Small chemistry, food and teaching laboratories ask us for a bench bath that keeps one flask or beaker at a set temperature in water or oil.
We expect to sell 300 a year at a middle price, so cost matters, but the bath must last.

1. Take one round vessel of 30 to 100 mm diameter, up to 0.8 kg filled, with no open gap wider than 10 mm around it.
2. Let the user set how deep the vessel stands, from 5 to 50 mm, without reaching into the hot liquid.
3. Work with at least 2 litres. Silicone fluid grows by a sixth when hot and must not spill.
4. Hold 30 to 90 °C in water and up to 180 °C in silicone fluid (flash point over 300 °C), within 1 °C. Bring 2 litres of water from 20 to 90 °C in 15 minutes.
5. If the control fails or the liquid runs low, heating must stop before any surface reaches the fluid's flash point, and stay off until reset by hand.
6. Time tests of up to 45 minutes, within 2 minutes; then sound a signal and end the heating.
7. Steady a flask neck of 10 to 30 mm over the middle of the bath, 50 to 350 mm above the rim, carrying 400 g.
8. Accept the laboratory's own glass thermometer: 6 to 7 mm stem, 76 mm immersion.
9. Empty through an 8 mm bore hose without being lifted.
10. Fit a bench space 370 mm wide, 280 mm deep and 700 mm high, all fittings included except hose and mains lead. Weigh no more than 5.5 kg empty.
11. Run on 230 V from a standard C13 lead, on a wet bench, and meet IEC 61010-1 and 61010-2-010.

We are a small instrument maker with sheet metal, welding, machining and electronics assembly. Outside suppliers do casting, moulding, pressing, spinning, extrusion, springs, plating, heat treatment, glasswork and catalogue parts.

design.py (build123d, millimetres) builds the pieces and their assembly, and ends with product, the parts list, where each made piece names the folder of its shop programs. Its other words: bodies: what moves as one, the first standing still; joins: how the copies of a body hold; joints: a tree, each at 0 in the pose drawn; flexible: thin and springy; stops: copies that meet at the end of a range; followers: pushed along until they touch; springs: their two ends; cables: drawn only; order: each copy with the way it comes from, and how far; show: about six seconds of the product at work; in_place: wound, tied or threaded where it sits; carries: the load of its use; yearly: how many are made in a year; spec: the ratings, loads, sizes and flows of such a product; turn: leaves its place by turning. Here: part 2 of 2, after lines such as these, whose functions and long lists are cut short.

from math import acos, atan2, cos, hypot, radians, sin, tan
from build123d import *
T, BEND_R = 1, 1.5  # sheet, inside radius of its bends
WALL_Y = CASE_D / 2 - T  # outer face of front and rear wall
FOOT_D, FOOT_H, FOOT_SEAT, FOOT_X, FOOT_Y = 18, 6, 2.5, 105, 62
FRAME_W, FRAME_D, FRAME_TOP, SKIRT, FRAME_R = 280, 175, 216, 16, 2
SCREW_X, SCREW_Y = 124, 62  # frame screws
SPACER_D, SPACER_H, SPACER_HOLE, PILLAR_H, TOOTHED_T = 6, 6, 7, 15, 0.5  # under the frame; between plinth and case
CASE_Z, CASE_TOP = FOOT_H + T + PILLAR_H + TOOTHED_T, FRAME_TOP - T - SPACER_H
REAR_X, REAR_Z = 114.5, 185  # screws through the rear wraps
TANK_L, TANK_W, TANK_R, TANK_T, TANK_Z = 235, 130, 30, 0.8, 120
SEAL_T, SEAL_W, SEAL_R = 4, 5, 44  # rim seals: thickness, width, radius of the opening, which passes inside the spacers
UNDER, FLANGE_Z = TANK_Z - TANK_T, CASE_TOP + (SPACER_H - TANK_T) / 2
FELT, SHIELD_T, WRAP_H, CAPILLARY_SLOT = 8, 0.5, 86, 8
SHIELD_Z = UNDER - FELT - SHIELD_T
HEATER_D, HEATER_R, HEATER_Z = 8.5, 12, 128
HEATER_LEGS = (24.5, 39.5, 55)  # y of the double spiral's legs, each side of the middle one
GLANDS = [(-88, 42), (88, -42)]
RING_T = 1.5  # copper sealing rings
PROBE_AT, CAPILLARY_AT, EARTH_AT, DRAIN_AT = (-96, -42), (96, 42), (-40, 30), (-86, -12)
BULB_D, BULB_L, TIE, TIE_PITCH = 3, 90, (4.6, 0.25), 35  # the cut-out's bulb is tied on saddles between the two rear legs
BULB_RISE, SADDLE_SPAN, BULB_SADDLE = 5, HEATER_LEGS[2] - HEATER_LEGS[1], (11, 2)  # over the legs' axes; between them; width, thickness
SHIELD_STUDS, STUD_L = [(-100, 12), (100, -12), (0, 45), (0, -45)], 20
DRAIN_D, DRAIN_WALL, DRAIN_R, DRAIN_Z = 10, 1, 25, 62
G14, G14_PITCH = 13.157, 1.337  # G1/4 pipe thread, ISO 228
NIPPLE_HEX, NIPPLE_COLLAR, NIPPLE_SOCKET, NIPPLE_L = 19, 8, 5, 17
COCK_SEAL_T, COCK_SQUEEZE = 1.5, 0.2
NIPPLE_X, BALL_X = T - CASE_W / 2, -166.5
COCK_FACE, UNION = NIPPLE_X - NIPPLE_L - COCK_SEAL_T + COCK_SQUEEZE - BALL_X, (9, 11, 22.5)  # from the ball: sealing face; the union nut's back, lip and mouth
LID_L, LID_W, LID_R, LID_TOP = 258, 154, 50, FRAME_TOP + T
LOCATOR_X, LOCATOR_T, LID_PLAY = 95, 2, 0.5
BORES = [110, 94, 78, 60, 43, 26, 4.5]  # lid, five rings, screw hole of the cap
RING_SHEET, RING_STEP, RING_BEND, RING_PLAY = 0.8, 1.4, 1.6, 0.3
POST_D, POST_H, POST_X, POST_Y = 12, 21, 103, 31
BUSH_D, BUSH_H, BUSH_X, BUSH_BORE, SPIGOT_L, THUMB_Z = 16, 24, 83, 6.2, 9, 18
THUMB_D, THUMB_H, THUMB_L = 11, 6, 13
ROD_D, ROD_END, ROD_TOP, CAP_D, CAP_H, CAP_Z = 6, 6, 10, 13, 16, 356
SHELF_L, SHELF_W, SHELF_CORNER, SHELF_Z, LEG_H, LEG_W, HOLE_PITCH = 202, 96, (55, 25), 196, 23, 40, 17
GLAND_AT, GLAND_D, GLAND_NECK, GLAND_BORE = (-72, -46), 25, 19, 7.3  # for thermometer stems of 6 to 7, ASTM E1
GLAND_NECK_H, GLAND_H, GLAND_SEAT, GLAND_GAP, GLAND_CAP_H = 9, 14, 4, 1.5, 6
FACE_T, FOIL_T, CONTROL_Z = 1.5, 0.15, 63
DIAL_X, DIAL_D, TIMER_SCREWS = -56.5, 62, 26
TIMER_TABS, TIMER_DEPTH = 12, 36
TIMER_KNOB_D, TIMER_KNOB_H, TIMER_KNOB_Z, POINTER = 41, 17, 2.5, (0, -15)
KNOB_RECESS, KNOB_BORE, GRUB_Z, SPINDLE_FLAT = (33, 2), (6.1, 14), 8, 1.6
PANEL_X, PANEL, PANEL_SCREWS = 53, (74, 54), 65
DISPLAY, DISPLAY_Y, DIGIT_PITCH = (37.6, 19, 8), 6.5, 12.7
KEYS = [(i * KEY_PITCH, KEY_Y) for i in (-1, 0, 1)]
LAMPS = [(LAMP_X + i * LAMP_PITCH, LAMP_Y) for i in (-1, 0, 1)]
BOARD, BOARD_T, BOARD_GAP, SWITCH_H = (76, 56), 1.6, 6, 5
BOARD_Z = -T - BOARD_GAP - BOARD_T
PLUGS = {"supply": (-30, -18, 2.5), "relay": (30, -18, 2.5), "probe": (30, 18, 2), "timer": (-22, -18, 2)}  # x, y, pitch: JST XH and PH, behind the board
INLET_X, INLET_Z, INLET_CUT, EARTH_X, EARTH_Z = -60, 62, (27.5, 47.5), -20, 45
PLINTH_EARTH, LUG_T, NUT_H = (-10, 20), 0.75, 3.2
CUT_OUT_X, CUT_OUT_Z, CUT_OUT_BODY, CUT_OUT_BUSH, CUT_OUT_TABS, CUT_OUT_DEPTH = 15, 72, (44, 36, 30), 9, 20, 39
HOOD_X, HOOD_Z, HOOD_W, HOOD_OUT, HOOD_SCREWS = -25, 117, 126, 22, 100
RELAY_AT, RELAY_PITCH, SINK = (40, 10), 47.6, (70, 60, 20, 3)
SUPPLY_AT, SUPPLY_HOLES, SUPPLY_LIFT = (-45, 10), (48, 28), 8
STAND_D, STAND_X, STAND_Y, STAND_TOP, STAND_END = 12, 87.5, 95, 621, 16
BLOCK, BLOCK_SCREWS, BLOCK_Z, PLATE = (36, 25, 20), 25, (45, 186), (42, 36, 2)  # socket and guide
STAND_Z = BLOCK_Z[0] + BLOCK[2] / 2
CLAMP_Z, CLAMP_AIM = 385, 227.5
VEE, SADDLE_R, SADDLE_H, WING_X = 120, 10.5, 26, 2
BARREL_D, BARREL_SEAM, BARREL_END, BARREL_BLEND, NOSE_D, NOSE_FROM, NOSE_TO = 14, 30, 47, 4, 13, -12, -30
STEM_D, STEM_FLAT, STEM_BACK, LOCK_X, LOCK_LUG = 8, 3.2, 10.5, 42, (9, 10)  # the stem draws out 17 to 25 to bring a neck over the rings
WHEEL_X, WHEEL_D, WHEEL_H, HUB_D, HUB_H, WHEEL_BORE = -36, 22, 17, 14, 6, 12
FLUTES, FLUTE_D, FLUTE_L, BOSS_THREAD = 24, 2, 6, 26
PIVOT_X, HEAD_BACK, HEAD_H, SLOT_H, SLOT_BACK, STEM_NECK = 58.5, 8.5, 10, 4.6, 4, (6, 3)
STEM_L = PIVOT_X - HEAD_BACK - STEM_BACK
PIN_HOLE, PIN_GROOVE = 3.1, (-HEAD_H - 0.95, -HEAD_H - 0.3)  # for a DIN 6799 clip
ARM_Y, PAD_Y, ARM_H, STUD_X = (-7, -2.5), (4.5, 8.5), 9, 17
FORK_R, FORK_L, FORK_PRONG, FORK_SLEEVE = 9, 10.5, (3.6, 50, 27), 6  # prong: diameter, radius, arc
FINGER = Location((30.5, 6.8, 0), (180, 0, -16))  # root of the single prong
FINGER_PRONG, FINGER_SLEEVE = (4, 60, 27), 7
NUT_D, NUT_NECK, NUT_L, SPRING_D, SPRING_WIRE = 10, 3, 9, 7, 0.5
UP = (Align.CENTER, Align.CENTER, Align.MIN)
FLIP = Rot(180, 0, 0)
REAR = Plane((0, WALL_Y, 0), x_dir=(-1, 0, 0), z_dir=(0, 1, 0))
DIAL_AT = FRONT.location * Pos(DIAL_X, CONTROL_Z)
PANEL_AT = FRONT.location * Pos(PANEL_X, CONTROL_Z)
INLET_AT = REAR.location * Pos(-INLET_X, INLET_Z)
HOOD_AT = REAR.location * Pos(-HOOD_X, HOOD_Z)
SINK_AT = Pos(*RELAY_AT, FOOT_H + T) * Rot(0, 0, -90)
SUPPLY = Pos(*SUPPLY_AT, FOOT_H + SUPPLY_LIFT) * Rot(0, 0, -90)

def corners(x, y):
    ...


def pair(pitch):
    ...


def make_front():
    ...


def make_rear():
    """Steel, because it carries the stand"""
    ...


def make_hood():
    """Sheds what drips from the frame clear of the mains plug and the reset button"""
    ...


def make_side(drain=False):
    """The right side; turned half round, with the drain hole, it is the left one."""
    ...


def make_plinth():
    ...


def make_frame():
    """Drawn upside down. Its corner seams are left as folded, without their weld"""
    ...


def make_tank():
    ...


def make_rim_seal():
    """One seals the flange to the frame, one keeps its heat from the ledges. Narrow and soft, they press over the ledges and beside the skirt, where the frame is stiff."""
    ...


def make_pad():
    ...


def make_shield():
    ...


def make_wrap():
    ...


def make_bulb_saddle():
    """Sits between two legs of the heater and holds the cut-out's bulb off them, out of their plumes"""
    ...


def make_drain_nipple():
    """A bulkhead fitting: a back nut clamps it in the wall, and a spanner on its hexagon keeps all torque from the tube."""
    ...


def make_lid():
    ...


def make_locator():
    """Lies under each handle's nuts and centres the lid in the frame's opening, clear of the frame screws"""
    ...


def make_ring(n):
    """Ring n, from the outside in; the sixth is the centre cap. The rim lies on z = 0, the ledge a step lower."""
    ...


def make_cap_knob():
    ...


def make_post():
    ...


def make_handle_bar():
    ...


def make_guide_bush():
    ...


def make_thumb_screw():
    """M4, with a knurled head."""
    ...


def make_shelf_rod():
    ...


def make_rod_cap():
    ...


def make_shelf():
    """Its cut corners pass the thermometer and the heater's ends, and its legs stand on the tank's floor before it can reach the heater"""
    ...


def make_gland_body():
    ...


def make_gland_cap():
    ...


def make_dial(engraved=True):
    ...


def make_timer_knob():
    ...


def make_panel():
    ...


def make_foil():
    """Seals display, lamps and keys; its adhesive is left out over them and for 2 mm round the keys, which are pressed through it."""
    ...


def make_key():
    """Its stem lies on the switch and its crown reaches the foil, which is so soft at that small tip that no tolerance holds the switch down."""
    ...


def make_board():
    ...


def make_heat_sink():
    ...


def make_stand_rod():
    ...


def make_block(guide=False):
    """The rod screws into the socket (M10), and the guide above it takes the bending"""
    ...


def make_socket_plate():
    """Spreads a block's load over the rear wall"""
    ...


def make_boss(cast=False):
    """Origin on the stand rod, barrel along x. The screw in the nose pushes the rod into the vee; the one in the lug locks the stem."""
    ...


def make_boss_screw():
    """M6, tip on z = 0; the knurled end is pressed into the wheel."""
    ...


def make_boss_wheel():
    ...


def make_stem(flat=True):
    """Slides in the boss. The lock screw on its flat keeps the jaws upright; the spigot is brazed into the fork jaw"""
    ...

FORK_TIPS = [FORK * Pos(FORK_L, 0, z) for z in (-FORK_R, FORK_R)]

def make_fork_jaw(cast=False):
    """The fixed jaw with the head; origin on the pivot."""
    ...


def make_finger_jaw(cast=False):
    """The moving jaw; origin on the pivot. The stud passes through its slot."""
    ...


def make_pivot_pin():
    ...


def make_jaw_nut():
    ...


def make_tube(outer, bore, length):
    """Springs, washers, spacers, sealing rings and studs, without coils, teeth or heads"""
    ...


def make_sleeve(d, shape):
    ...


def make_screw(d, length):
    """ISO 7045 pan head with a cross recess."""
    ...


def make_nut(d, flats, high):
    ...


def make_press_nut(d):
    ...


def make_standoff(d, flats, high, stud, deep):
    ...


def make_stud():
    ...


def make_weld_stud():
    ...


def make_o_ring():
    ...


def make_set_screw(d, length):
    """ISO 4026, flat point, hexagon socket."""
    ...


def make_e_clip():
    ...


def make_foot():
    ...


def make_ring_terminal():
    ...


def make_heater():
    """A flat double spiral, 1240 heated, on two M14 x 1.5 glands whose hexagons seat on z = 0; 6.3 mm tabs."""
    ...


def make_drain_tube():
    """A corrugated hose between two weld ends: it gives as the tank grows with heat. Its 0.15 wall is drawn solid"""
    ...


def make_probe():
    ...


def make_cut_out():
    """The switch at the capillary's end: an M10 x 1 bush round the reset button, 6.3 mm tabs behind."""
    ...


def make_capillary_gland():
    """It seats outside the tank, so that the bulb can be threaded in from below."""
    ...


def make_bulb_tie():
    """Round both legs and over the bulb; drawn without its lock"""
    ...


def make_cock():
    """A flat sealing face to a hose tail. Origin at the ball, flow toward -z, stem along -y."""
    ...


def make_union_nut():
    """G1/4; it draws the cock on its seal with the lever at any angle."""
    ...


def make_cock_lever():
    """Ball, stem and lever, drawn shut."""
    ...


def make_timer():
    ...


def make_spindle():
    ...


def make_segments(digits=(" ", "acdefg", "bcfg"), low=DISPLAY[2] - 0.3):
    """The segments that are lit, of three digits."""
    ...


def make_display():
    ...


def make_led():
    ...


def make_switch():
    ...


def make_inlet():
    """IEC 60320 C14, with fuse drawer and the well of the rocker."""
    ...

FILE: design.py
INLET_TABS = [(-7, -15.5), (7, -15.5), (0, -11.5), (-4, 10.5), (4, 10.5), (-4, 17.5), (4, 17.5)]  # L, N, earth; switch in, out


def make_rocker():
    with BuildPart() as rocker:
        with BuildSketch(Plane.XZ):
            Polygon((-8.2, -3), (8.2, -3), (8.8, 3.2), (0, 1.8), (-8.8, 3.2), align=None)
        extrude(amount=6.3, both=True)
    return rocker.part

def make_relay():
    with BuildPart() as relay:
        Box(60, 45, 23, align=UP)
        with Locations((0, 0, 3)), Locations(pair(RELAY_PITCH + 10)):
            Box(20, 10, 20, align=UP, mode=Mode.SUBTRACT)
        with Locations(pair(RELAY_PITCH)):
            Hole(4.5 / 2)
        with Locations((0, 0, 15)), Locations(corners(27, 12.7)):
            Box(17, 11, 8, align=UP, mode=Mode.SUBTRACT)
        with Locations((0, 0, 15)), Locations(corners(24, 12.7)):
            Cylinder(4, 3, align=UP)  # terminals: mains at -x, control at +x
    return relay.part


def make_supply():
    with BuildPart() as supply:
        Box(55, 35, 1.6, align=UP)
        with GridLocations(*SUPPLY_HOLES, 2, 2):
            Hole(3.2 / 2)
        with Locations((5, 0)):
            Box(15, 20, 20, align=UP)  # transformer
        with Locations((-10, 6)):
            Cylinder(4.7, 19, align=UP)
        with Locations(pair(48)):
            Box(6, 12, 11, align=UP)  # plugs: mains at -x, 5 V at +x
    return supply.part


# ---------------------------------------------------------------- places

def at(points, z, turn=Rot()):
    return [Pos(x, y, z) * turn for x, y in points]


ALONG_X, ALONG_Y = Rot(0, 90, 0), Rot(-90, 0, 0)
RING_Z = [LID_TOP - n * (RING_STEP - RING_SHEET) for n in range(7)]
BUSHES, POSTS, FEET = pair(2 * BUSH_X), corners(POST_X, POST_Y), corners(FOOT_X, FOOT_Y)
GLAND = Pos(*GLAND_AT, LID_TOP)
BOARD_AT = PANEL_AT * Pos(0, 0, BOARD_Z)
PARTS_AT = BOARD_AT * Pos(0, 0, BOARD_T)
RELAY = SINK_AT * Pos(0, 0, SINK[3])
COCK = Pos(BALL_X, DRAIN_AT[1], DRAIN_Z) * ALONG_X
CUT_OUT = REAR.location * Pos(-CUT_OUT_X, CUT_OUT_Z, -T)
CAPILLARY = Pos(*CAPILLARY_AT, UNDER - 1) * FLIP
REAR_LEGS = Pos(0, HEATER_LEGS[2] - SADDLE_SPAN / 2, HEATER_Z)
TIES = [REAR_LEGS * p for p in GridLocations(TIE_PITCH, 0, 3, 1)]
BULB = REAR_LEGS * Pos(-BULB_L / 2, 0, BULB_RISE) * ALONG_X
NIPPLE = Pos(NIPPLE_X, DRAIN_AT[1], DRAIN_Z) * ALONG_X
HEATER = Pos(0, 0, TANK_Z + RING_T)
PROBE = Pos(*PROBE_AT, TANK_Z + 1)
EARTH_STUDS = [Pos(EARTH_X, WALL_Y, EARTH_Z) * Rot(90, 0, 0), Pos(*PLINTH_EARTH, FOOT_H)]
SEATS = [*[p * Pos(0, 0, T + TOOTHED_T + NUT_H) for p in EARTH_STUDS], Pos(*EARTH_AT, UNDER - FELT - NUT_H) * FLIP]  # rear wall, plinth, tank
BONDS = SEATS[0] * Pos(0, 0, LUG_T + TOOTHED_T + NUT_H)  # the incoming earth lies under them, with a nut of its own
LUGS = [SEATS[0] * Rot(0, 0, 180), BONDS * Rot(0, 0, 90), BONDS * Pos(0, 0, LUG_T), SEATS[1] * Rot(0, 0, 90), SEATS[2] * Rot(0, 0, -90)]
ON_LUGS = [p * Pos(0, 0, LUG_T) for p in (LUGS[0], *LUGS[2:])]
REAR_SCREWS = [*[Pos(x, WALL_Y, REAR_Z) * ALONG_Y for x in (-REAR_X, REAR_X)], *[HOOD_AT * p for p in at(pair(HOOD_SCREWS), 0)]]
BLOCKS = [Pos(STAND_X, WALL_Y, z) for z in BLOCK_Z]
PLATES = [p * Pos(0, -T) * Rot(90, 0, 0) for p in BLOCKS]
KNOB = DIAL_AT * Pos(0, 0, TIMER_KNOB_Z)
BOSS = Pos(STAND_X, STAND_Y, CLAMP_Z) * Rot(0, 0, CLAMP_AIM)
JAWS = BOSS * Pos(PIVOT_X, 0)
THUMB_TIPS = [*[p * Pos(0, ROD_D / 2) * ALONG_Y for p in at(BUSHES, LID_TOP + THUMB_Z)], BOSS * Pos(LOCK_X, -STEM_FLAT) * Rot(90, 0, 0)]

if __name__ == "__main__":
    m3x6, m3x8, m3x10, m4x6, m4x10, m4x30, m5x12 = (make_screw(*size) for size in ((3, 6), (3, 8), (3, 10), (4, 6), (4, 10), (4, 30), (5, 12)))
    nut3, nut4, nut8, nut10, nut14 = (make_nut(*size) for size in ((3, 5.5, 2.4), (4, 7, NUT_H), (8, 13, 4), (10, 16, 5), (14, 21, 7)))
    press3, press4, washer, toothed, key = make_press_nut(3), make_press_nut(4), make_tube(9, 4.3, 0.8), make_tube(8, 4.3, TOOTHED_T), make_key()
    assembly = Compound(children=[
        make_front(),  # Front panel-1
        make_rear(),  # Rear panel-1
        Rot(0, 0, 180) * make_side(drain=True),  # Left side-1
        make_side(),  # Right side-1
        Pos(0, 0, FOOT_H) * make_plinth(),  # Plinth-1
        Pos(0, 0, FRAME_TOP) * FLIP * make_frame(),  # Top frame-1
        *[p * m3x10 for p in at(corners(SCREW_X, SCREW_Y), FRAME_TOP)],  # Frame screw
        *[p * make_tube(SPACER_D, 3.2, SPACER_H) for p in at(corners(SCREW_X, SCREW_Y), CASE_TOP)],  # Frame spacer
        *[p * press3 for p in at(corners(SCREW_X, SCREW_Y), CASE_TOP - T, FLIP)],  # Ledge nut
        *[p * press4 for p in at(FEET, CASE_Z + 2 * T)],  # Floor nut
        *[p * make_standoff(4, 7, PILLAR_H, 6, 8) for p in at(FEET, CASE_Z - TOOTHED_T, FLIP)],  # Plinth standoff
        *[p * toothed for p in at(FEET, CASE_Z, FLIP)],  # Bonding washer
        *[p * make_foot() for p in at(FEET, 0)],  # Foot
        *[p * m4x10 for p in at(FEET, FOOT_H - FOOT_SEAT, FLIP)],  # Foot screw
        *[p * Pos(0, 0, -T) * FLIP * press4 for p in REAR_SCREWS],  # Rear nut
        *[p * Pos(0, 0, T) * m4x6 for p in REAR_SCREWS],  # Rear screw
        HOOD_AT * make_hood(),  # Inlet hood-1
        make_tank(),  # Tank-1
        *[Pos(0, 0, (a + b - SEAL_T) / 2) * make_rim_seal() for a, b in ((FLANGE_Z + TANK_T, FRAME_TOP - T), (CASE_TOP, FLANGE_Z))],  # Rim seal
        Pos(*DRAIN_AT, TANK_Z) * make_drain_tube(),  # Drain tube-1
        NIPPLE * make_drain_nipple(),  # Drain nipple-1
        NIPPLE * Pos(0, 0, -T) * FLIP * make_nut(G14, 22, 6),  # Back nut-1
        COCK * Pos(0, 0, COCK_FACE - COCK_SQUEEZE / 2) * make_tube(11, 7.5, COCK_SEAL_T),  # Cock seal-1
        COCK * make_union_nut(),  # Union nut-1
        COCK * make_cock(),  # Drain cock-1
        COCK * make_cock_lever(),  # Cock lever-1
        HEATER * make_heater(),  # Heater-1
        *[p * make_tube(20, 14.2, RING_T) for p in at(GLANDS, TANK_Z)],  # Heater seal
        *[p * nut14 for p in at(GLANDS, UNDER, FLIP)],  # Heater nut
        PROBE * make_probe(),  # Probe-1
        Pos(*PROBE_AT, TANK_Z) * make_tube(12, 8.2, 1),  # Probe seal-1
        Pos(*PROBE_AT, UNDER) * FLIP * nut8,  # Probe nut-1
        CUT_OUT * make_cut_out(),  # Cut-out-1
        CUT_OUT * Pos(0, 0, 2) * make_tube(4, 0, CUT_OUT_BUSH + 1),  # Reset button-1
        CUT_OUT * Pos(0, 0, T) * nut10,  # Cut-out nut-1
        CAPILLARY * make_capillary_gland(),  # Capillary gland-1
        CAPILLARY * FLIP * make_tube(12, 8.2, 1),  # Capillary seal-1
        Pos(*CAPILLARY_AT, TANK_Z) * nut8,  # Capillary nut-1
        BULB * make_tube(BULB_D, 0, BULB_L),  # Cut-out bulb-1
        *[p * Plane.YZ.offset(-BULB_SADDLE[1] / 2).location * make_bulb_saddle() for p in TIES],  # Bulb saddle
        *[p * make_bulb_tie() for p in TIES],  # Bulb tie
        *[p * make_weld_stud() for p in at([*SHIELD_STUDS, EARTH_AT], UNDER, FLIP)],  # Weld stud
        Pos(0, 0, UNDER) * make_wrap(),  # Insulation wrap-1
        Pos(0, 0, UNDER - FELT) * make_pad(),  # Insulation pad-1
        Pos(0, 0, SHIELD_Z) * make_shield(),  # Heat shield-1
        *[p * make_tube(7, 4.3, FELT - 1) for p in at([*SHIELD_STUDS, EARTH_AT], UNDER - FELT)],  # Shield spacer
        *[p * washer for p in at(SHIELD_STUDS, SHIELD_Z, FLIP)],  # Shield washer
        *[p * nut4 for p in at(SHIELD_STUDS, SHIELD_Z - 0.8, FLIP)],  # Shield nut
        *[p * make_tube(4, 0, 16) for p in EARTH_STUDS],  # Earth stud
        *[p * make_ring_terminal() for p in LUGS],  # Earth terminal
        *[p * toothed for p in [*ON_LUGS, *[p * Pos(0, 0, T) for p in EARTH_STUDS]]],  # Toothed washer
        *[p * Pos(0, 0, z) * nut4 for places, z in ((SEATS, -NUT_H), (ON_LUGS, TOOTHED_T)) for p in places],  # Earth nut
        INLET_AT * make_inlet(),  # Mains inlet-1
        INLET_AT * Pos(0, 14, 2) * Rot(0, 9, 0) * make_rocker(),  # Mains rocker-1
        SINK_AT * make_heat_sink(),  # Heat sink-1

        RELAY * make_relay(),  # Solid state relay-1
        *[RELAY * p * m4x10 for p in at(pair(RELAY_PITCH), 3)],  # Relay screw
        *[SINK_AT * p * press4 for p in at(pair(RELAY_PITCH), -T, FLIP)],  # Relay nut
        SUPPLY * make_supply(),  # Power supply-1
        *[SUPPLY * Pos(0, 0, -SUPPLY_LIFT) * p * make_tube(4.2, 3, SUPPLY_LIFT) for p in GridLocations(*SUPPLY_HOLES, 2, 2)],  # Supply standoff
        *[SUPPLY * Pos(0, 0, 1.6) * p * m3x6 for p in GridLocations(*SUPPLY_HOLES, 2, 2)],  # Supply screw
        DIAL_AT * Pos(0, 0, -T) * make_timer(),  # Timer-1
        DIAL_AT * Pos(0, 0, -T) * make_spindle(),  # Timer spindle-1
        DIAL_AT * make_dial(),  # Dial-1
        *[DIAL_AT * p * m3x8 for p in at(pair(TIMER_SCREWS), FACE_T)],  # Timer screw
        KNOB * make_timer_knob(),  # Timer knob-1
        KNOB * Pos(0, -SPINDLE_FLAT - 16, GRUB_Z) * Rot(90, 0, 0) * make_set_screw(4, 16),  # Knob screw-1
        PANEL_AT * make_panel(),  # Control panel-1
        PANEL_AT * Pos(0, 0, FACE_T) * make_foil(),  # Panel foil-1
        *[PANEL_AT * p * m3x6 for p in at(pair(PANEL_SCREWS), FACE_T + FOIL_T)],  # Panel screw
        *[PARTS_AT * p * make_standoff(3, 5.5, BOARD_GAP, 6, 4.2) for p in at(pair(PANEL_SCREWS), 0)],  # Board standoff
        *[BOARD_AT * p * nut3 for p in at(pair(PANEL_SCREWS), 0, FLIP)],  # Board nut
        BOARD_AT * make_board(),  # Controller board-1
        PARTS_AT * Pos(0, DISPLAY_Y) * make_display(),  # Display-1
        PARTS_AT * Pos(0, DISPLAY_Y) * make_segments(),  # Display LED segments-1
        *[PARTS_AT * p * make_led() for p in at(LAMPS, 0)],  # LED
        *[PARTS_AT * p * make_switch() for p in at(KEYS, 0)],  # Key switch
        *[PARTS_AT * p * make_tube(3.5, 0, 2.3) for p in at(KEYS, SWITCH_H - 2.3)],  # Switch button
        *[PANEL_AT * p * key for p in at(KEYS[:2], 0)],  # Arrow key
        PANEL_AT * Pos(*KEYS[2]) * key,  # Power key-1
        Pos(0, 0, FRAME_TOP) * make_lid(),  # Lid-1
        Pos(0, 0, RING_Z[0]) * make_ring(1),  # Ring 94-1
        Pos(0, 0, RING_Z[1]) * make_ring(2),  # Ring 78-1
        Pos(0, 0, RING_Z[2]) * make_ring(3),  # Ring 60-1
        Pos(0, 0, RING_Z[3]) * make_ring(4),  # Ring 43-1
        Pos(0, 0, RING_Z[4]) * make_ring(5),  # Ring 26-1
        Pos(0, 0, RING_Z[5]) * make_ring(6),  # Centre cap-1
        Pos(0, 0, RING_Z[6]) * make_cap_knob(),  # Cap knob-1
        Pos(0, 0, RING_Z[6] - RING_SHEET) * FLIP * m4x10,  # Cap screw-1
        *[p * make_post() for p in at(POSTS, LID_TOP)],  # Handle post
        *[p * make_handle_bar() for p in at(pair(2 * POST_X), LID_TOP + POST_H)],  # Handle bar
        *[p * m4x30 for p in at(POSTS, LID_TOP + POST_H + T)],  # Handle screw
        *[Pos(0, 0, FRAME_TOP - LOCATOR_T) * Rot(0, 0, turn) * make_locator() for turn in (180, 0)],  # Lid locator
        *[p * nut4 for p in at(POSTS, FRAME_TOP - LOCATOR_T, FLIP)],  # Handle nut
        *[p * make_guide_bush() for p in at(BUSHES, LID_TOP)],  # Guide bush
        *[p * nut10 for p in at(BUSHES, FRAME_TOP, FLIP)],  # Lid nut
        Pos(*GLAND_AT, FRAME_TOP) * FLIP * make_nut(12, 18, 6),  # Gland nut-1
        *[p * Pos(0, 0, THUMB_L) * make_thumb_screw() for p in THUMB_TIPS],  # Thumb screw
        *[p * make_shelf_rod() for p in at(BUSHES, SHELF_Z)],  # Shelf rod
        *[p * make_rod_cap() for p in at(BUSHES, CAP_Z)],  # Rod cap
        Pos(0, 0, SHELF_Z) * make_shelf(),  # Shelf-1
        *[p * nut4 for p in at(BUSHES, SHELF_Z - T, FLIP)],  # Shelf nut
        GLAND * make_gland_body(),  # Thermometer gland-1
        GLAND * Pos(0, 0, GLAND_SEAT + 0.85) * make_o_ring(),  # Gland O-ring-1
        GLAND * Pos(0, 0, GLAND_H + GLAND_GAP) * make_gland_cap(),  # Gland cap-1
        BLOCKS[0] * make_block(),  # Rod socket-1
        BLOCKS[1] * make_block(guide=True),  # Rod guide-1
        *[p * make_socket_plate() for p in PLATES],  # Socket plate
        *[plate * p * m5x12 for plate in PLATES for p in at(pair(BLOCK_SCREWS), PLATE[2])],  # Socket screw
        Pos(STAND_X, STAND_Y, STAND_Z) * make_stand_rod(),  # Stand rod-1
        Pos(STAND_X, STAND_Y + STAND_D / 2 + 8, BLOCK_Z[1]) * ALONG_Y * make_set_screw(6, 8),  # Rod screw-1
        BOSS * make_boss(),  # Boss-1
        BOSS * Pos(-STAND_D / 2, 0) * Rot(0, -90, 0) * make_boss_screw(),  # Boss screw-1
        BOSS * Pos(WHEEL_X, 0) * Rot(0, -90, 0) * make_boss_wheel(),  # Boss wheel-1
        JAWS * Pos(-HEAD_BACK, 0) * ALONG_X * make_stem(),  # Stem-1
        JAWS * make_fork_jaw(),  # Fork jaw-1
        JAWS * make_finger_jaw(),  # Finger jaw-1
        JAWS * Pos(0, 0, HEAD_H / 2) * make_pivot_pin(),  # Pivot pin-1
        JAWS * Pos(0, 0, HEAD_H / 2 + PIN_GROOVE[0]) * make_e_clip(),  # Pivot clip-1
        JAWS * Pos(STUD_X, ARM_Y[0]) * Rot(90, 0, 0) * make_stud(),  # Jaw stud-1
        JAWS * Pos(STUD_X, ARM_Y[1]) * ALONG_Y * make_tube(SPRING_D, SPRING_D - 2 * SPRING_WIRE, PAD_Y[0] - ARM_Y[1]),  # Jaw spring-1
        JAWS * Pos(STUD_X, PAD_Y[1]) * ALONG_Y * make_jaw_nut(),  # Jaw nut-1
        *[JAWS * p * make_sleeve(FORK_SLEEVE, FORK_PRONG) for p in FORK_TIPS],  # Fork sleeve
        JAWS * FINGER * make_sleeve(FINGER_SLEEVE, FINGER_PRONG),  # Finger sleeve-1
    ])


# ---------------------------------------------------------------- product

STAINLESS, PAINT = "stainless steel 304", "#dcdcdc paint"


def made(folder, material=STAINLESS, finish="stainless steel", *threads):
    return {"folder": folder, "material": material, "finish": finish, **({"threads": list(threads)} if threads else {})}


def unit(name, material, finish, grams, *threads):
    return {"bought": name, "material": material, "finish": finish, "grams": grams, "threads": list(threads)}


def a2(name):
    return {"bought": name, "material": "stainless steel A2", "finish": "stainless steel"}


def male(d, pitch, start, end, where=Location()):
    return {"male": True, "d": d, "pitch": pitch, "from": point(where, 0, 0, start), "to": point(where, 0, 0, end)}


def female(*sizes):
    return {**male(*sizes), "male": False}


def point(where, *xyz):
    return list((where * Pos(*xyz or (0, 0, 0))).position)


def way(where, *xyz):
    return list(Vector(point(where, *xyz)) - where.position)


def copies(name, count):
    return [f"{name}-{i + 1}" for i in range(count)]


def wire(colour, start, *path, d=2.4, of="silicone"):
    """An insulated lead, or the capillary; it leaves each terminal along that terminal's z."""
    points = [start.position, *map(Vector, path[:-1]), path[-1].position]
    ways = [way(start, 0, 0, 1), *[list((b - a).normalized()) for a, b in zip(points, points[2:])], way(path[-1], 0, 0, -1)]
    return {"d": d, "finish": f"{colour} {of}", "through": [["case", list(p), w] for p, w in zip(points, ways)]}


def put(*names, side=(0, 0, 1), travel=40):
    return {"put": [c for n in names for c in ([n] if isinstance(n, str) else n)], "from": list(side), "travel": travel}


def joint(name, kind, on, where, axis, span, **more):
    return {"name": name, "type": kind, "on": on, "moves": name, "at": point(where), "axis": way(where, *axis), "range": span, **more}


inlet = [INLET_AT * Pos(x, y, -32) * FLIP for x, y in INLET_TABS]
element = [HEATER * Pos(x, y, -32) * FLIP for x, y in GLANDS]
cut_out = [CUT_OUT * Pos(-x, y, -CUT_OUT_DEPTH) * FLIP for x, y in pair(CUT_OUT_TABS)]
contact = [DIAL_AT * Pos(x, y, -T - TIMER_DEPTH) * FLIP for x, y in pair(TIMER_TABS)]
relay = [RELAY * Pos(x, y, 18) for x, y in corners(24, 12.7)]
supply = [SUPPLY * Pos(x, y, 11) for x, y in corners(24, 4)]
plug = {name: [BOARD_AT * Pos(x + dx, y) * FLIP for dx, _ in pair(pitch)] for name, (x, y, pitch) in PLUGS.items()}
lug = [p * Pos(17, 0, 2) * ALONG_X for p in LUGS]
sensor = [PROBE * Pos(x, 0, -18) * FLIP for x in (-1, 1)]
BELOW, BEFORE, BEHIND, LEFT, RIGHT, Z = (0, 0, -1), (0, -1, 0), (0, 1, 0), (-1, 0, 0), (1, 0, 0), (0, 0, 1)
AHEAD, BACK, NEAR, FAR = (way(BOSS, *side) for side in (RIGHT, LEFT, BEHIND, BEFORE))
SHELF_STROKE = [TANK_Z + LEG_H - SHELF_Z, LID_TOP - SPIGOT_L - SHELF_Z]
RINGS = [f"Ring {bore}" for bore in BORES[1:6]]
COCK_NAME, TIMER_NAME = "stainless mini ball valve with G1/4 union nut, hose tail and lever, PTFE seats, 200 C", "clockwork timer switch 60 min with bell, one contact, 6 mm D spindle"
CUT_OUT_NAME = "capillary thermal cut-out 240 C, 250 V 16 A, manual reset, fail-safe, stainless bulb 3 x 90, gland M8 x 1"
INLET_NAME, DISPLAY_NAME = "IEC appliance inlet with switch and fuse, C14, 10 A, fuse T6.3 A, snap-in, 1 mm", "LED display, three digits 14 mm, white, common cathode"
SWITCH_NAME = "SMD tact switch 6 mm square, 5 high, 1.6 N"
KEY_NAMES = {"down key": "Arrow key-1", "up key": "Arrow key-2", "power key": "Power key-1"}

product = {
    "name": "Laboratory water bath with ring lid and stand",
    "yearly": 300,
    "pieces": {
        "Front panel": made("front_panel", "aluminium 5052-H32", PAINT),
        "Rear panel": made("rear_panel", "steel DC01", PAINT),
        "Left side": made("left_side", "aluminium 5052-H32", PAINT),
        "Right side": made("right_side", "aluminium 5052-H32", PAINT),
        "Plinth": made("plinth", "aluminium 5052-H32", PAINT),
        "Top frame": made("top_frame"),
        "Inlet hood": made("inlet_hood"),
        "Tank": made("tank"),
        "Rim seal": made("rim_seal", "foam", "grey rubber"),  # soft closed-cell silicone sponge (ASTM D1056 grade 1), 200 C, self-adhesive
        "Drain nipple": made("drain_nipple", STAINLESS, "stainless steel", male(G14, G14_PITCH, -2.5, -NIPPLE_L)),
        "Insulation wrap": made("insulation_wrap", "felt", "yellow felt"),  # glass fibre needle felt, 500 C
        "Insulation pad": made("insulation_pad", "felt", "yellow felt"),  # glass fibre needle felt, 500 C
        "Heat shield": made("heat_shield", "galvanised steel DX51D", "zinc steel"),
        "Bulb saddle": made("bulb_saddle"),
        "Heat sink": made("heat_sink", "aluminium 6063-T6", "aluminium"),
        "Dial": made("dial", "ABS", "black plastic"),
        "Timer knob": made("timer_knob", "acetal (POM)", "#8c8e8c plastic"),
        "Control panel": made("control_panel", "ABS", "black plastic"),
        "Panel foil": made("panel_foil", "PET", "clear"),
        "Arrow key": made("key", "acetal (POM)", "#303030 plastic"),
        "Power key": made("key", "acetal (POM)", "#1e9ad6 plastic"),
        "Controller board": made("controller_board", "FR4", "green circuit board"),
        "Lid": made("lid"),
        "Lid locator": made("lid_locator"),
        **{name: made(name.lower().replace(" ", "_")) for name in [*RINGS, "Centre cap"]},
        "Cap knob": made("cap_knob", "phenolic laminate", "#262626 plastic", female(4, 0.7, 0, 10.5)),
        "Handle post": made("handle_post", "phenolic laminate", "#262626 plastic"),
        "Handle bar": made("handle_bar"),
        "Guide bush": made("guide_bush", STAINLESS, "stainless steel", male(10, 1, -1.5, -SPIGOT_L), female(4, 0.7, BUSH_D / 2, BUSH_BORE / 2, Pos(0, 0, THUMB_Z) * ALONG_Y)),
        "Thumb screw": made("thumb_screw", "brass C360", "nickel", male(4, 0.7, -1.5, -THUMB_L)),
        "Shelf rod": made("shelf_rod", STAINLESS, "stainless steel", male(4, 0.7, -1.5, -ROD_END), male(4, 0.7, 1.5, ROD_TOP, Pos(0, 0, CAP_Z - SHELF_Z))),
        "Rod cap": made("rod_cap", "PTFE", "white plastic", female(4, 0.7, 0, 11.5)),
        "Shelf": made("shelf"),
        "Thermometer gland": made("gland_body", STAINLESS, "stainless steel", male(12, 1, -1.5, -SPIGOT_L), female(12, 1, GLAND_H, GLAND_H - 8)),
        "Gland cap": made("gland_cap", "brass C360", "nickel", male(12, 1, -1.5, -7.5)),
        "Rod socket": made("rod_socket", "aluminium 6061-T6", "aluminium", female(10, 1.5, BLOCK[2] / 2, -BLOCK[2] / 2, Pos(0, STAND_Y - WALL_Y))),
        "Rod guide": made("rod_guide", "aluminium 6061-T6", "aluminium"),
        "Socket plate": made("socket_plate", "galvanised steel DX51D", "zinc steel"),
        "Stand rod": made("stand_rod", STAINLESS, "stainless steel", male(10, 1.5, -2.5, -STAND_END)),
        "Boss": made("boss", STAINLESS, "stainless steel", female(4, 0.7, LOCK_LUG[1], STEM_D / 2, Pos(LOCK_X, 0) * Rot(90, 0, 0)), female(6, 1, NOSE_TO, NOSE_FROM, ALONG_X)),
        "Boss screw": made("boss_screw", "brass C360", "nickel", male(6, 1, 0, BOSS_THREAD)),
        "Boss wheel": made("boss_wheel", "acetal (POM)", "#2196e0 plastic"),
        "Stem": made("stem"),
        "Fork jaw": made("fork_jaw", "stainless steel 420"),
        "Finger jaw": made("finger_jaw", "stainless steel 420"),
        "Pivot pin": made("pivot_pin"),
        "Jaw spring": made("jaw_spring"),
        "Jaw nut": made("jaw_nut", "brass C360", "nickel", female(4, 0.7, 0, NUT_L)),
        "Fork sleeve": unit("dip-moulded silicone end cap 3.2 x 25", "silicone", "#ff4f2a rubber", 0.5),
        "Finger sleeve": unit("dip-moulded silicone end cap 3.6 x 30", "silicone", "#ff4f2a rubber", 0.9),
        "Heater": unit("tubular heating element 230 V 1000 W, oil and water, 3 W/cm2, double spiral, M14 glands", "stainless steel 321", "stainless steel", 380, *[male(14, 1.5, 0, -15, Pos(*p)) for p in GLANDS]),
        "Heater seal": unit("flat sealing ring DIN 7603 14 x 20 x 1.5, copper, for M14", "copper", "copper", 2),
        "Probe": unit("Pt1000 temperature probe 4 x 22, M8 x 1, 250 C", "stainless steel 316", "stainless steel", 12, male(8, 1, 0, -10)),
        **{name: unit("flat sealing ring DIN 7603 8 x 12 x 1, copper, for M8", "copper", "copper", 0.5) for name in ("Probe seal", "Capillary seal")},
        # The bulb stands 3.5 off the sheath, between two plumes: it keeps to the bath's heat, leaves a sinking level first, and both dry legs then heat it
        "Cut-out": unit(CUT_OUT_NAME, "ceramic", "white", 60, male(10, 1, 0, CUT_OUT_BUSH)),
        "Reset button": unit(CUT_OUT_NAME, "pa6", "red plastic", 0.2),
        "Capillary gland": unit(CUT_OUT_NAME, STAINLESS, "stainless steel", 9, male(8, 1, 0, -8)),
        "Cut-out bulb": unit(CUT_OUT_NAME, STAINLESS, "stainless steel", 3),
        "Bulb tie": {**unit("stainless steel cable tie 4.6 x 100", "stainless steel 316", "stainless steel", 0.4), "flexible": True},
        "Drain tube": unit("annular corrugated stainless hose DN 8, ISO 10380, wall 0.15, 94 long, with weld ends 10 x 1", STAINLESS, "stainless steel", 12),
        "Back nut": unit("pipe nut DIN 431 G1/4", STAINLESS, "stainless steel", 13, female(G14, G14_PITCH, 0, 6)),
        "Drain cock": unit(COCK_NAME, "stainless steel 316", "stainless steel", 40),
        "Union nut": unit(COCK_NAME, "stainless steel 316", "stainless steel", 13, female(G14, G14_PITCH, UNION[2], COCK_FACE)),
        "Cock lever": unit(COCK_NAME, "stainless steel 316", "stainless steel", 14),
        "Mains inlet": unit(INLET_NAME, "pa6", "black plastic", 27),
        "Mains rocker": unit(INLET_NAME, "pc", "red plastic", 1.5),
        "Solid state relay": unit("solid state relay 10 A, 24 to 380 V AC, control 3 to 32 V DC", "plastic, potted, on aluminium", "white plastic", 100),
        "Power supply": unit("open frame power supply 230 V to 5 V, 1 A, 5 W", "circuit board", "green circuit board", 28),
        "Timer": unit(TIMER_NAME, "zinc steel", "zinc steel", 70, *[female(3, 0.5, 0, -7, Pos(*p)) for p in pair(TIMER_SCREWS)]),  # its contact opens at 0, and the controller then ends the heating
        "Timer spindle": unit(TIMER_NAME, "zinc steel", "zinc steel", 6),
        "Display": unit(DISPLAY_NAME, "epoxy", "#101010 plastic", 6),
        "Display LED segments": unit(DISPLAY_NAME, "epoxy", "white plastic", 0.1),
        "LED": unit("indicator LED 3 mm, white, on a spacer", "epoxy", "white plastic", 0.2),
        "Key switch": unit(SWITCH_NAME, "pa6", "black plastic", 0.25),
        "Switch button": unit(SWITCH_NAME, "pom", "grey plastic", 0.03),
        "Foot": unit("screw-on rubber foot 18 x 6 with steel washer, light grey", "rubber", "#e6e6e6 rubber", 2),
        "Weld stud": unit("weld stud M4 x 20, ISO 13918 PT, stainless A2", STAINLESS, "stainless steel", 1.7, male(4, 0.7, 2, STUD_L)),

        "Earth terminal": unit("crimp ring terminal M4, bare, nickel-plated, 340 C, 0.5-1.5 mm2", "copper, nickel-plated", "nickel", 0.6),
        # Their teeth cut through the paint: at the earth studs, and at the standoffs that bond front and sides to the rear wall
        **{name: unit("toothed lock washer DIN 6798 A for M4, pressed flat", STAINLESS, "stainless steel", 0.15) for name in ("Toothed washer", "Bonding washer")},
        "Frame spacer": unit("spacer sleeve 6 x 3.2 x 6", STAINLESS, "stainless steel", 1),
        "Shield spacer": unit("spacer sleeve 7 x 4.3 x 7", STAINLESS, "stainless steel", 1.3),
        "Cock seal": unit("flat seal 11 x 7.5 x 1.5 for a G1/4 union, FKM, 200 C", "rubber FKM", "green rubber", 0.15),
        "Plinth standoff": unit("brass pillar M4 x 15, male-female", "brass", "brass", 5.4, male(4, 0.7, -1, -6), female(4, 0.7, PILLAR_H, PILLAR_H - 8)),
        "Board standoff": unit("brass pillar M3 x 6, male-female", "brass", "brass", 1.3, male(3, 0.5, -0.7, -6), female(3, 0.5, 6, 1.8)),
        "Gland O-ring": {"bought": "ORING 6x2", "material": "rubber FKM"},
        **{name: a2(size) for size, names in {
            "ISO7045 M3x6": ["Panel screw", "Supply screw"], "ISO7045 M3x8": ["Timer screw"], "ISO7045 M3x10": ["Frame screw"], "ISO7045 M4x6": ["Rear screw"],
            "ISO7045 M4x10": ["Cap screw", "Foot screw", "Relay screw"], "ISO7045 M4x30": ["Handle screw"], "ISO7045 M5x12": ["Socket screw"],
            "ISO4032 M3": ["Board nut"], "ISO4032 M4": ["Shield nut", "Earth nut", "Handle nut", "Shelf nut"], "ISO7089 M4": ["Shield washer"],
            "ISO4035 M8x1": ["Probe nut", "Capillary nut"], "ISO4035 M10x1": ["Lid nut", "Cut-out nut"], "ISO4035 M12x1": ["Gland nut"], "ISO4035 M14x1.5": ["Heater nut"],
            "ROD M4x35": ["Jaw stud"], "ISO4026 M4x16": ["Knob screw"], "ISO4026 M6x8": ["Rod screw"], "DIN6799 2.3": ["Pivot clip"]}.items() for name in names},
        **{name: {"bought": size} for name, size in {
            "Ledge nut": "CLINCH M3", "Floor nut": "CLINCH M4", "Rear nut": "CLINCH M4", "Relay nut": "CLINCH M4",
            "Earth stud": "STUD M4x16", "Supply standoff": "STANDOFF M3x8"}.items()},
    },
    "bodies": {
        "case": ["Rear panel-1"],
        "timer": ["Timer spindle-1", "Timer knob-1", "Knob screw-1"],
        "drain": ["Cock lever-1"],
        "mains": ["Mains rocker-1"],
        "reset": ["Reset button-1"],
        **{name: [key, f"Switch button-{i + 1}"] for i, (name, key) in enumerate(KEY_NAMES.items())},
        "lid": ["Lid-1", *copies("Lid locator", 2), *copies("Handle post", 4), *copies("Handle bar", 2), *copies("Handle screw", 4), *copies("Handle nut", 4),
                *copies("Guide bush", 2), *copies("Lid nut", 2), "Thermometer gland-1", "Gland nut-1", "Gland O-ring-1"],
        **{name.lower(): [f"{name}-1"] for name in RINGS},
        "cap": ["Centre cap-1", "Cap knob-1", "Cap screw-1"],
        "left lock": ["Thumb screw-1"],
        "right lock": ["Thumb screw-2"],
        "shelf": ["Shelf-1", *copies("Shelf rod", 2), *copies("Rod cap", 2), *copies("Shelf nut", 2)],
        "gland": ["Gland cap-1"],
        "boss": ["Boss-1"],
        "boss screw": ["Boss screw-1", "Boss wheel-1"],
        "head": ["Stem-1", "Fork jaw-1", "Pivot pin-1", "Pivot clip-1", "Jaw stud-1", "Jaw spring-1", *copies("Fork sleeve", 2)],
        "head lock": ["Thumb screw-3"],
        "finger": ["Finger jaw-1", "Finger sleeve-1"],
        "jaw nut": ["Jaw nut-1"],
    },
    "joins": [
        # Self-clinching nuts, studs and standoffs: the sheet flows into their undercut, which isn't drawn
        *[[nut, "Left side-1" if i in (0, 3) else "Right side-1", "press"] for name in ("Ledge nut", "Floor nut") for i, nut in enumerate(copies(name, 4))],
        *[[part, "Rear panel-1", "press"] for part in [*copies("Rear nut", 4), "Earth stud-1"]],
        *[[part, "Plinth-1", "press"] for part in [*copies("Relay nut", 2), *copies("Supply standoff", 4), "Earth stud-2"]],
        *[[part, "Tank-1", "weld"] for part in [*copies("Weld stud", 5), "Drain tube-1"]],  # stud welds; TIG
        ["Drain nipple-1", "Drain tube-1", "weld"],  # TIG
        ["Stem-1", "Fork jaw-1", "solder"],  # silver brazed by torch
        *[[part, "Controller board-1", "solder"] for part in ["Display-1", *copies("LED", 3), *copies("Key switch", 3)]],  # their leads aren't drawn
        ["Insulation wrap-1", "Tank-1", "glue"],  # bound on with aluminium foil tape
        *[[tie, part, "tie"] for tie, saddle in zip(copies("Bulb tie", 3), copies("Bulb saddle", 3)) for part in ("Heater-1", "Cut-out bulb-1", saddle)],
        *[[seal, "Tank-1", "glue"] for seal in copies("Rim seal", 2)],  # their pressure-sensitive backing (neutral, 200 C) keeps them on the flange's edge until the frame is on
        ["Panel foil-1", "Control panel-1", "glue"],  # self-adhesive
        ["Control panel-1", "Front panel-1", "glue"],  # bedded all round in neutral-curing (alkoxy) silicone sealant
        ["Jaw stud-1", "Fork jaw-1", "glue"],  # screwed in with thread lock
        ["Display LED segments-1", "Display-1", "glue"],  # cast in by the display's maker
        ["Mains inlet-1", "Rear panel-1", "snap"],
        ["Boss wheel-1", "Boss screw-1", "press"],  # on a knurl
        *[[sleeve, "Fork jaw-1", "press"] for sleeve in copies("Fork sleeve", 2)], ["Finger sleeve-1", "Finger jaw-1", "press"],  # drawn as stretched on
    ],
    "joints": [
        joint("timer", "hinge", "case", DIAL_AT, BELOW, [0, 354], holds_by=["Timer spindle-1", "Timer-1"]),  # its escapement lets it run back in 60 minutes
        joint("drain", "hinge", "case", COCK, BEFORE, [0, 90], holds_by=["Cock lever-1", "Drain cock-1"]),
        joint("mains", "hinge", "case", INLET_AT * Pos(0, 14, 2), BEFORE, [0, 18]),
        joint("reset", "slide", "case", CUT_OUT, BELOW, [0, 2]),
        *[joint(name, "slide", "case", PANEL_AT * Pos(*p), BELOW, [0, 0.25]) for name, p in zip(KEY_NAMES, KEYS)],  # a key only lies on its button
        joint("lid", "slide", "case", Pos(0, 0, LID_TOP), Z, [0, 75], comes_out=True, lifts_off=True),
        *[joint(name.lower(), "slide", on.lower(), Pos(0, 0, LID_TOP), Z, [0, 20], comes_out=True, lifts_off=True) for name, on in zip([*RINGS, "cap"], ["lid", *RINGS])],
        *[joint(name, "screw", "lid", Pos(x, y, LID_TOP + THUMB_Z), BEHIND, [0, 2880], pitch=0.7, comes_out=True) for name, (x, y) in zip(("left lock", "right lock"), BUSHES)],
        joint("shelf", "slide", "lid", Pos(BUSH_X, 0, LID_TOP), Z, SHELF_STROKE,
              after={"left lock": 360, "right lock": 360}, holds_by=["Thumb screw-2", "Shelf rod-2"]),  # the left screw holds as well
        joint("gland", "screw", "lid", GLAND, Z, [-160, 3600], pitch=1, comes_out=True),
        joint("boss screw", "screw", "boss", BOSS, LEFT, [0, 9000], pitch=1, comes_out=True),
        joint("boss", "turn-slide", "case", BOSS, Z, {"slide": [FRAME_TOP + SADDLE_H / 2 - CLAMP_Z, STAND_TOP + SADDLE_H - CLAMP_Z], "turn": [-180, 180]},
              after={"boss screw": 360}, comes_out=True, holds_by=["Boss screw-1", "Stand rod-1"]),
        joint("head lock", "screw", "boss", THUMB_TIPS[2], Z, [0, 3960], pitch=0.7, comes_out=True),
        joint("head", "turn-slide", "boss", BOSS * Pos(LOCK_X, 0), RIGHT, {"slide": [0, STEM_L], "turn": [-180, 180]},
              after={"head lock": 720}, comes_out=True, holds_by=["Thumb screw-3", "Stem-1"]),
        joint("jaw nut", "screw", "head", JAWS * Pos(STUD_X, 0), BEHIND, [-810, 10440], pitch=0.7, comes_out=True),
        joint("finger", "hinge", "head", JAWS, Z, [-8, 28]),
    ],
    "stops": [{"joint": "shelf", "at": SHELF_STROKE[0], "between": ["Shelf-1", "Tank-1"]},
              {"joint": "shelf", "at": SHELF_STROKE[1], "between": ["Shelf-1", "Guide bush-1"]},
              {"joint": "finger", "at": 28, "between": ["Finger jaw-1", "Jaw stud-1"]}],
    "followers": [{"joint": "finger", "between": ["Finger jaw-1", "Jaw nut-1"], "toward": 1}],
    "springs": [{"copy": "Jaw spring-1", "from": ["head", point(JAWS, STUD_X, ARM_Y[1], 0)], "to": ["finger", point(JAWS, STUD_X, PAD_Y[0], 0)]}],
    "cables": [  # drawn without their receptacles, plugs and the slack that lets the plinth lie beside the case
        wire("brown", inlet[0], (-50, 40, 58), inlet[3]),  # live, from the fuse to the switch
        wire("blue", inlet[1], (-70, 40, 58), inlet[4]),
        wire("brown", inlet[5], (-25, 28, 76), cut_out[0]),  # switch, cut-out, relay, heater, switch
        wire("brown", cut_out[1], (26, 28, 55), relay[0]),
        wire("brown", relay[3], (75, -5, 60), element[1]),
        wire("blue", element[0], (-78, 30, 72), inlet[6]),
        wire("brown", inlet[5], (-45, 30, 58), supply[3], d=1.8),
        wire("blue", inlet[6], (-58, 30, 62), supply[0], d=1.8),
        wire("green-yellow", inlet[2], (-48, 42, 44), (-41, 60, 40), lug[0]),
        wire("green-yellow", lug[1], (-22, 70, 78), (-36, 62, 101), lug[4]),
        wire("green-yellow", lug[2], (8, 64, 42), (-2, 48, 26), lug[3]),
        *[wire(c, a, (-20, -35 - i * 3, 42), b, d=1.2) for i, (c, a, b) in enumerate(zip(("red", "black"), supply[1:3], plug["supply"]))],
        *[wire(c, a, b, d=1.2) for c, a, b in zip(("red", "black"), plug["relay"], relay[1:3])],
        *[wire("white", a, (-60, -40 - 2 * i, 88), (50, -56 - 2 * i, 82), b, d=1) for i, (a, b) in enumerate(zip(sensor, plug["probe"]))],
        *[wire("grey", a, (-15, -38 - 3 * i, 56), b, d=1.2) for i, (a, b) in enumerate(zip(contact, plug["timer"]))],
        # The cut-out's capillary: bulb to gland, gland to switch, without its spare coil
        wire("stainless", BULB * Pos(0, 0, BULB_L), (82, 51, 137), CAPILLARY * Pos(0, 0, -8) * FLIP, d=1.5, of="steel"),
        wire("stainless", CAPILLARY * Pos(0, 0, 10), (75, 58, 82), CUT_OUT * Pos(-CUT_OUT_BODY[0] / 2, 0, -15) * Rot(0, -90, 0), d=1.5, of="steel"),
    ],
    "order": [
        put("Rear panel-1"),
        put(copies("Rear nut", 4), side=BEFORE), put("Earth stud-1", side=BEHIND),
        *[put(name, side=BEFORE, travel=15) for name in (
            "Toothed washer-5", "Earth nut-1", "Earth terminal-1", "Toothed washer-1", "Earth nut-4", "Earth terminal-2", "Earth terminal-3", "Toothed washer-2", "Earth nut-5")],
        put("Mains inlet-1", "Mains rocker-1", side=BEHIND), put("Inlet hood-1", side=BEHIND), put("Rear screw-3", "Rear screw-4", side=BEHIND),
        put("Rod socket-1", "Rod guide-1", side=BEHIND), put(copies("Socket plate", 2), side=BEFORE), put(copies("Socket screw", 4), side=BEFORE),
        {"group": "left", "steps": [put("Left side-1"), put("Ledge nut-1", "Ledge nut-4", side=BELOW), put("Floor nut-1", "Floor nut-4")]},
        put("@left", side=LEFT, travel=60), put("Front panel-1", side=RIGHT, travel=60),
        put("Rear screw-1", side=BEHIND), put("Bonding washer-1", "Bonding washer-4", side=BELOW), put("Plinth standoff-1", "Plinth standoff-4", side=BELOW),
        put("Timer-1", "Timer spindle-1", side=BEHIND), put("Dial-1", side=BEFORE), put(copies("Timer screw", 2), side=BEFORE),
        put("Timer knob-1", side=BEFORE), put("Knob screw-1", side=BELOW),
        {"group": "controller", "steps": [
            put("Controller board-1"), *[put(f"Key switch-{i}", f"Switch button-{i}", side=BEFORE) for i in (1, 2, 3)],
            put("Display-1", "Display LED segments-1", side=BEFORE), put(copies("LED", 3), side=BEFORE),
            put(copies("Board standoff", 2), side=BEFORE), put(copies("Board nut", 2), side=BEHIND)]},
        put("Control panel-1", side=BEFORE), put("Panel foil-1", side=BEFORE),
        put(list(KEY_NAMES.values()), side=BEHIND), put("@controller", side=BEHIND), put(copies("Panel screw", 2), side=BEFORE),
        {"group": "tank", "steps": [
            put("Tank-1"), put(copies("Weld stud", 5), side=BELOW), put("Drain tube-1", side=BELOW), put("Drain nipple-1", side=LEFT),
            {"put": ["Rim seal-2"], "path": [[0, 0, -120], [-35, 0, 0], [0, 0, -50]]},
            put(copies("Heater seal", 2), "Probe seal-1", travel=120), put("Probe-1", travel=140), put("Probe nut-1", side=BELOW),
            put("Capillary seal-1", side=BELOW), put("Capillary gland-1", side=BELOW), put("Capillary nut-1", travel=120),
            put("Heater-1", travel=140), put(copies("Heater nut", 2), side=BELOW),
            put(copies("Bulb saddle", 3), travel=100), put("Cut-out bulb-1", travel=100), {"put": copies("Bulb tie", 3), "in_place": "tied"},
            {"put": ["Insulation wrap-1"], "in_place": "wound"},
            # The cut-out's switch hangs on its capillary from here on; that is led in through the slots of pad and shield
            put(copies("Shield spacer", 5), side=BELOW), put("Insulation pad-1", side=BELOW, travel=70), put("Heat shield-1", side=BELOW, travel=70),
            put(copies("Shield washer", 4), side=BELOW), put(copies("Shield nut", 4), side=BELOW),
            *[put(name, side=BELOW) for name in ("Earth nut-3", "Earth terminal-5", "Toothed washer-4", "Earth nut-7")]]},
        put("@tank", side=RIGHT, travel=300),
        {"put": ["Cut-out-1", "Reset button-1"], "path": [[0, -45, 0], [0, 0, -100]]}, put("Cut-out nut-1", side=BEHIND),
        {"group": "right", "steps": [put("Right side-1"), put("Ledge nut-2", "Ledge nut-3", side=BELOW), put("Floor nut-2", "Floor nut-3")]},
        put("@right", side=RIGHT, travel=60), put("Rear screw-2", side=BEHIND),
        put("Bonding washer-2", "Bonding washer-3", side=BELOW), put("Plinth standoff-2", "Plinth standoff-3", side=BELOW),
        put(copies("Frame spacer", 4)), put("Rim seal-1"), put("Top frame-1"), put(copies("Frame screw", 4)),
        put("Back nut-1", side=LEFT),  # only now that the frame has pressed the tank down to its height
        {"group": "cock", "steps": [put("Drain cock-1", "Cock lever-1", "Union nut-1"), put("Cock seal-1", side=RIGHT)]},
        put("@cock", side=LEFT),
        {"group": "bottom", "steps": [
            put("Plinth-1"), put(copies("Relay nut", 2), copies("Supply standoff", 4), "Earth stud-2", side=BELOW),
            *map(put, ("Toothed washer-6", "Earth nut-2", "Earth terminal-4", "Toothed washer-3", "Earth nut-6")), put("Heat sink-1"), put("Solid state relay-1"),
            put(copies("Relay screw", 2)), put("Power supply-1"), put(copies("Supply screw", 4))]},
        put("@bottom", side=BELOW), put(copies("Foot", 4), side=BELOW), put(copies("Foot screw", 4), side=BELOW),
        {"group": "basket", "steps": [
            put("Lid-1"), put(copies("Guide bush", 2), "Thermometer gland-1"), put(copies("Lid nut", 2), "Gland nut-1", side=BELOW), put("Gland O-ring-1"), put("Gland cap-1"),
            put(copies("Handle post", 4)), put(copies("Handle bar", 2)), put(copies("Handle screw", 4)),
            put(copies("Lid locator", 2), side=BELOW), put(copies("Handle nut", 4), side=BELOW),
            put(copies("Shelf rod", 2), travel=70), put("Shelf-1", side=BELOW), put(copies("Shelf nut", 2), side=BELOW),
            put(copies("Rod cap", 2)), put(copies("Thumb screw", 2), side=BEHIND)]},
        put("@basket", travel=80),
        *[put(f"{name}-1") for name in RINGS],
        {"group": "cap", "steps": [put("Centre cap-1"), put("Cap knob-1"), put("Cap screw-1", side=BELOW)]},
        put("@cap"), put("Stand rod-1", travel=190), put("Rod screw-1", side=BEHIND),
        {"group": "jaws", "steps": [
            put("Fork jaw-1"), put("Stem-1", side=BACK), put("Finger jaw-1", side=NEAR), put("Pivot pin-1"), put("Pivot clip-1", side=BACK, travel=6), put("Jaw spring-1"),
            put("Jaw stud-1", side=NEAR), put("Jaw nut-1", side=NEAR),
            *[{**put(name, side=AHEAD), "turn": {"at": point(JAWS * root, 0, shape[1], 0), "axis": way(JAWS * root, *Z), "angle": shape[2] + 4}}
              for name, root, shape in zip([*copies("Fork sleeve", 2), "Finger sleeve-1"], [*FORK_TIPS, FINGER], [FORK_PRONG, FORK_PRONG, FINGER_PRONG])]]},
        {"group": "wheel", "steps": [put("Boss screw-1"), put("Boss wheel-1", side=BACK)]},
        {"group": "clamp", "steps": [put("Boss-1"), put("@jaws", side=AHEAD, travel=50), put("Thumb screw-3", side=FAR), put("@wheel", side=BACK)]},
        put("@clamp", travel=270),
    ],
    "show": [
        {"move": {"cap": 20, "ring 26": 15, "ring 43": 15, "ring 60": 15, "ring 78": 10}, "seconds": 0.8},
        {"move": {"left lock": 360, "right lock": 360, "boss screw": 360, "head lock": 720}, "seconds": 0.4},
        {"move": {"shelf": SHELF_STROKE[0], "boss.slide": -30, "head.slide": 23, "jaw nut": 5040}, "seconds": 1.4},
        {"move": {"left lock": 0, "right lock": 0, "boss screw": 0, "head lock": 0, "jaw nut": 1800}, "seconds": 0.8},
        {"move": {name.lower(): 0 for name in [*RINGS[1:], "cap"]}, "seconds": 0.6},
        {"move": {"power key": 0.25}, "seconds": 0.2},
        {"move": {"power key": 0, "timer": 270}, "light": True, "seconds": 1},
        {"move": {"timer": 0}, "light": True, "seconds": 1.4, "steady": True},
    ],
    "carries": [{"on": ["Shelf-1"], "newtons": 10}, {"on": ["Fork jaw-1"], "newtons": 5}],
    "spec": {
        "volts": 230, "watts": 1000,  # 3 W/cm2 of sheath, which still silicone fluid bears at full power
        "hot": {"Heater-1": 280},  # the sheath in silicone fluid at 200 C, whose flash point is over 300 C
        "mates": [["Drain nipple-1", "G1/4"]],
        "flows": [{"of": "water", "bar": 0.01, "in": [*DRAIN_AT, TANK_Z - 3], "out": point(COCK, 0, 0, -16), "open": {"drain": 90}, "shut": {"drain": 0}, "bore": 5}],
    },
}
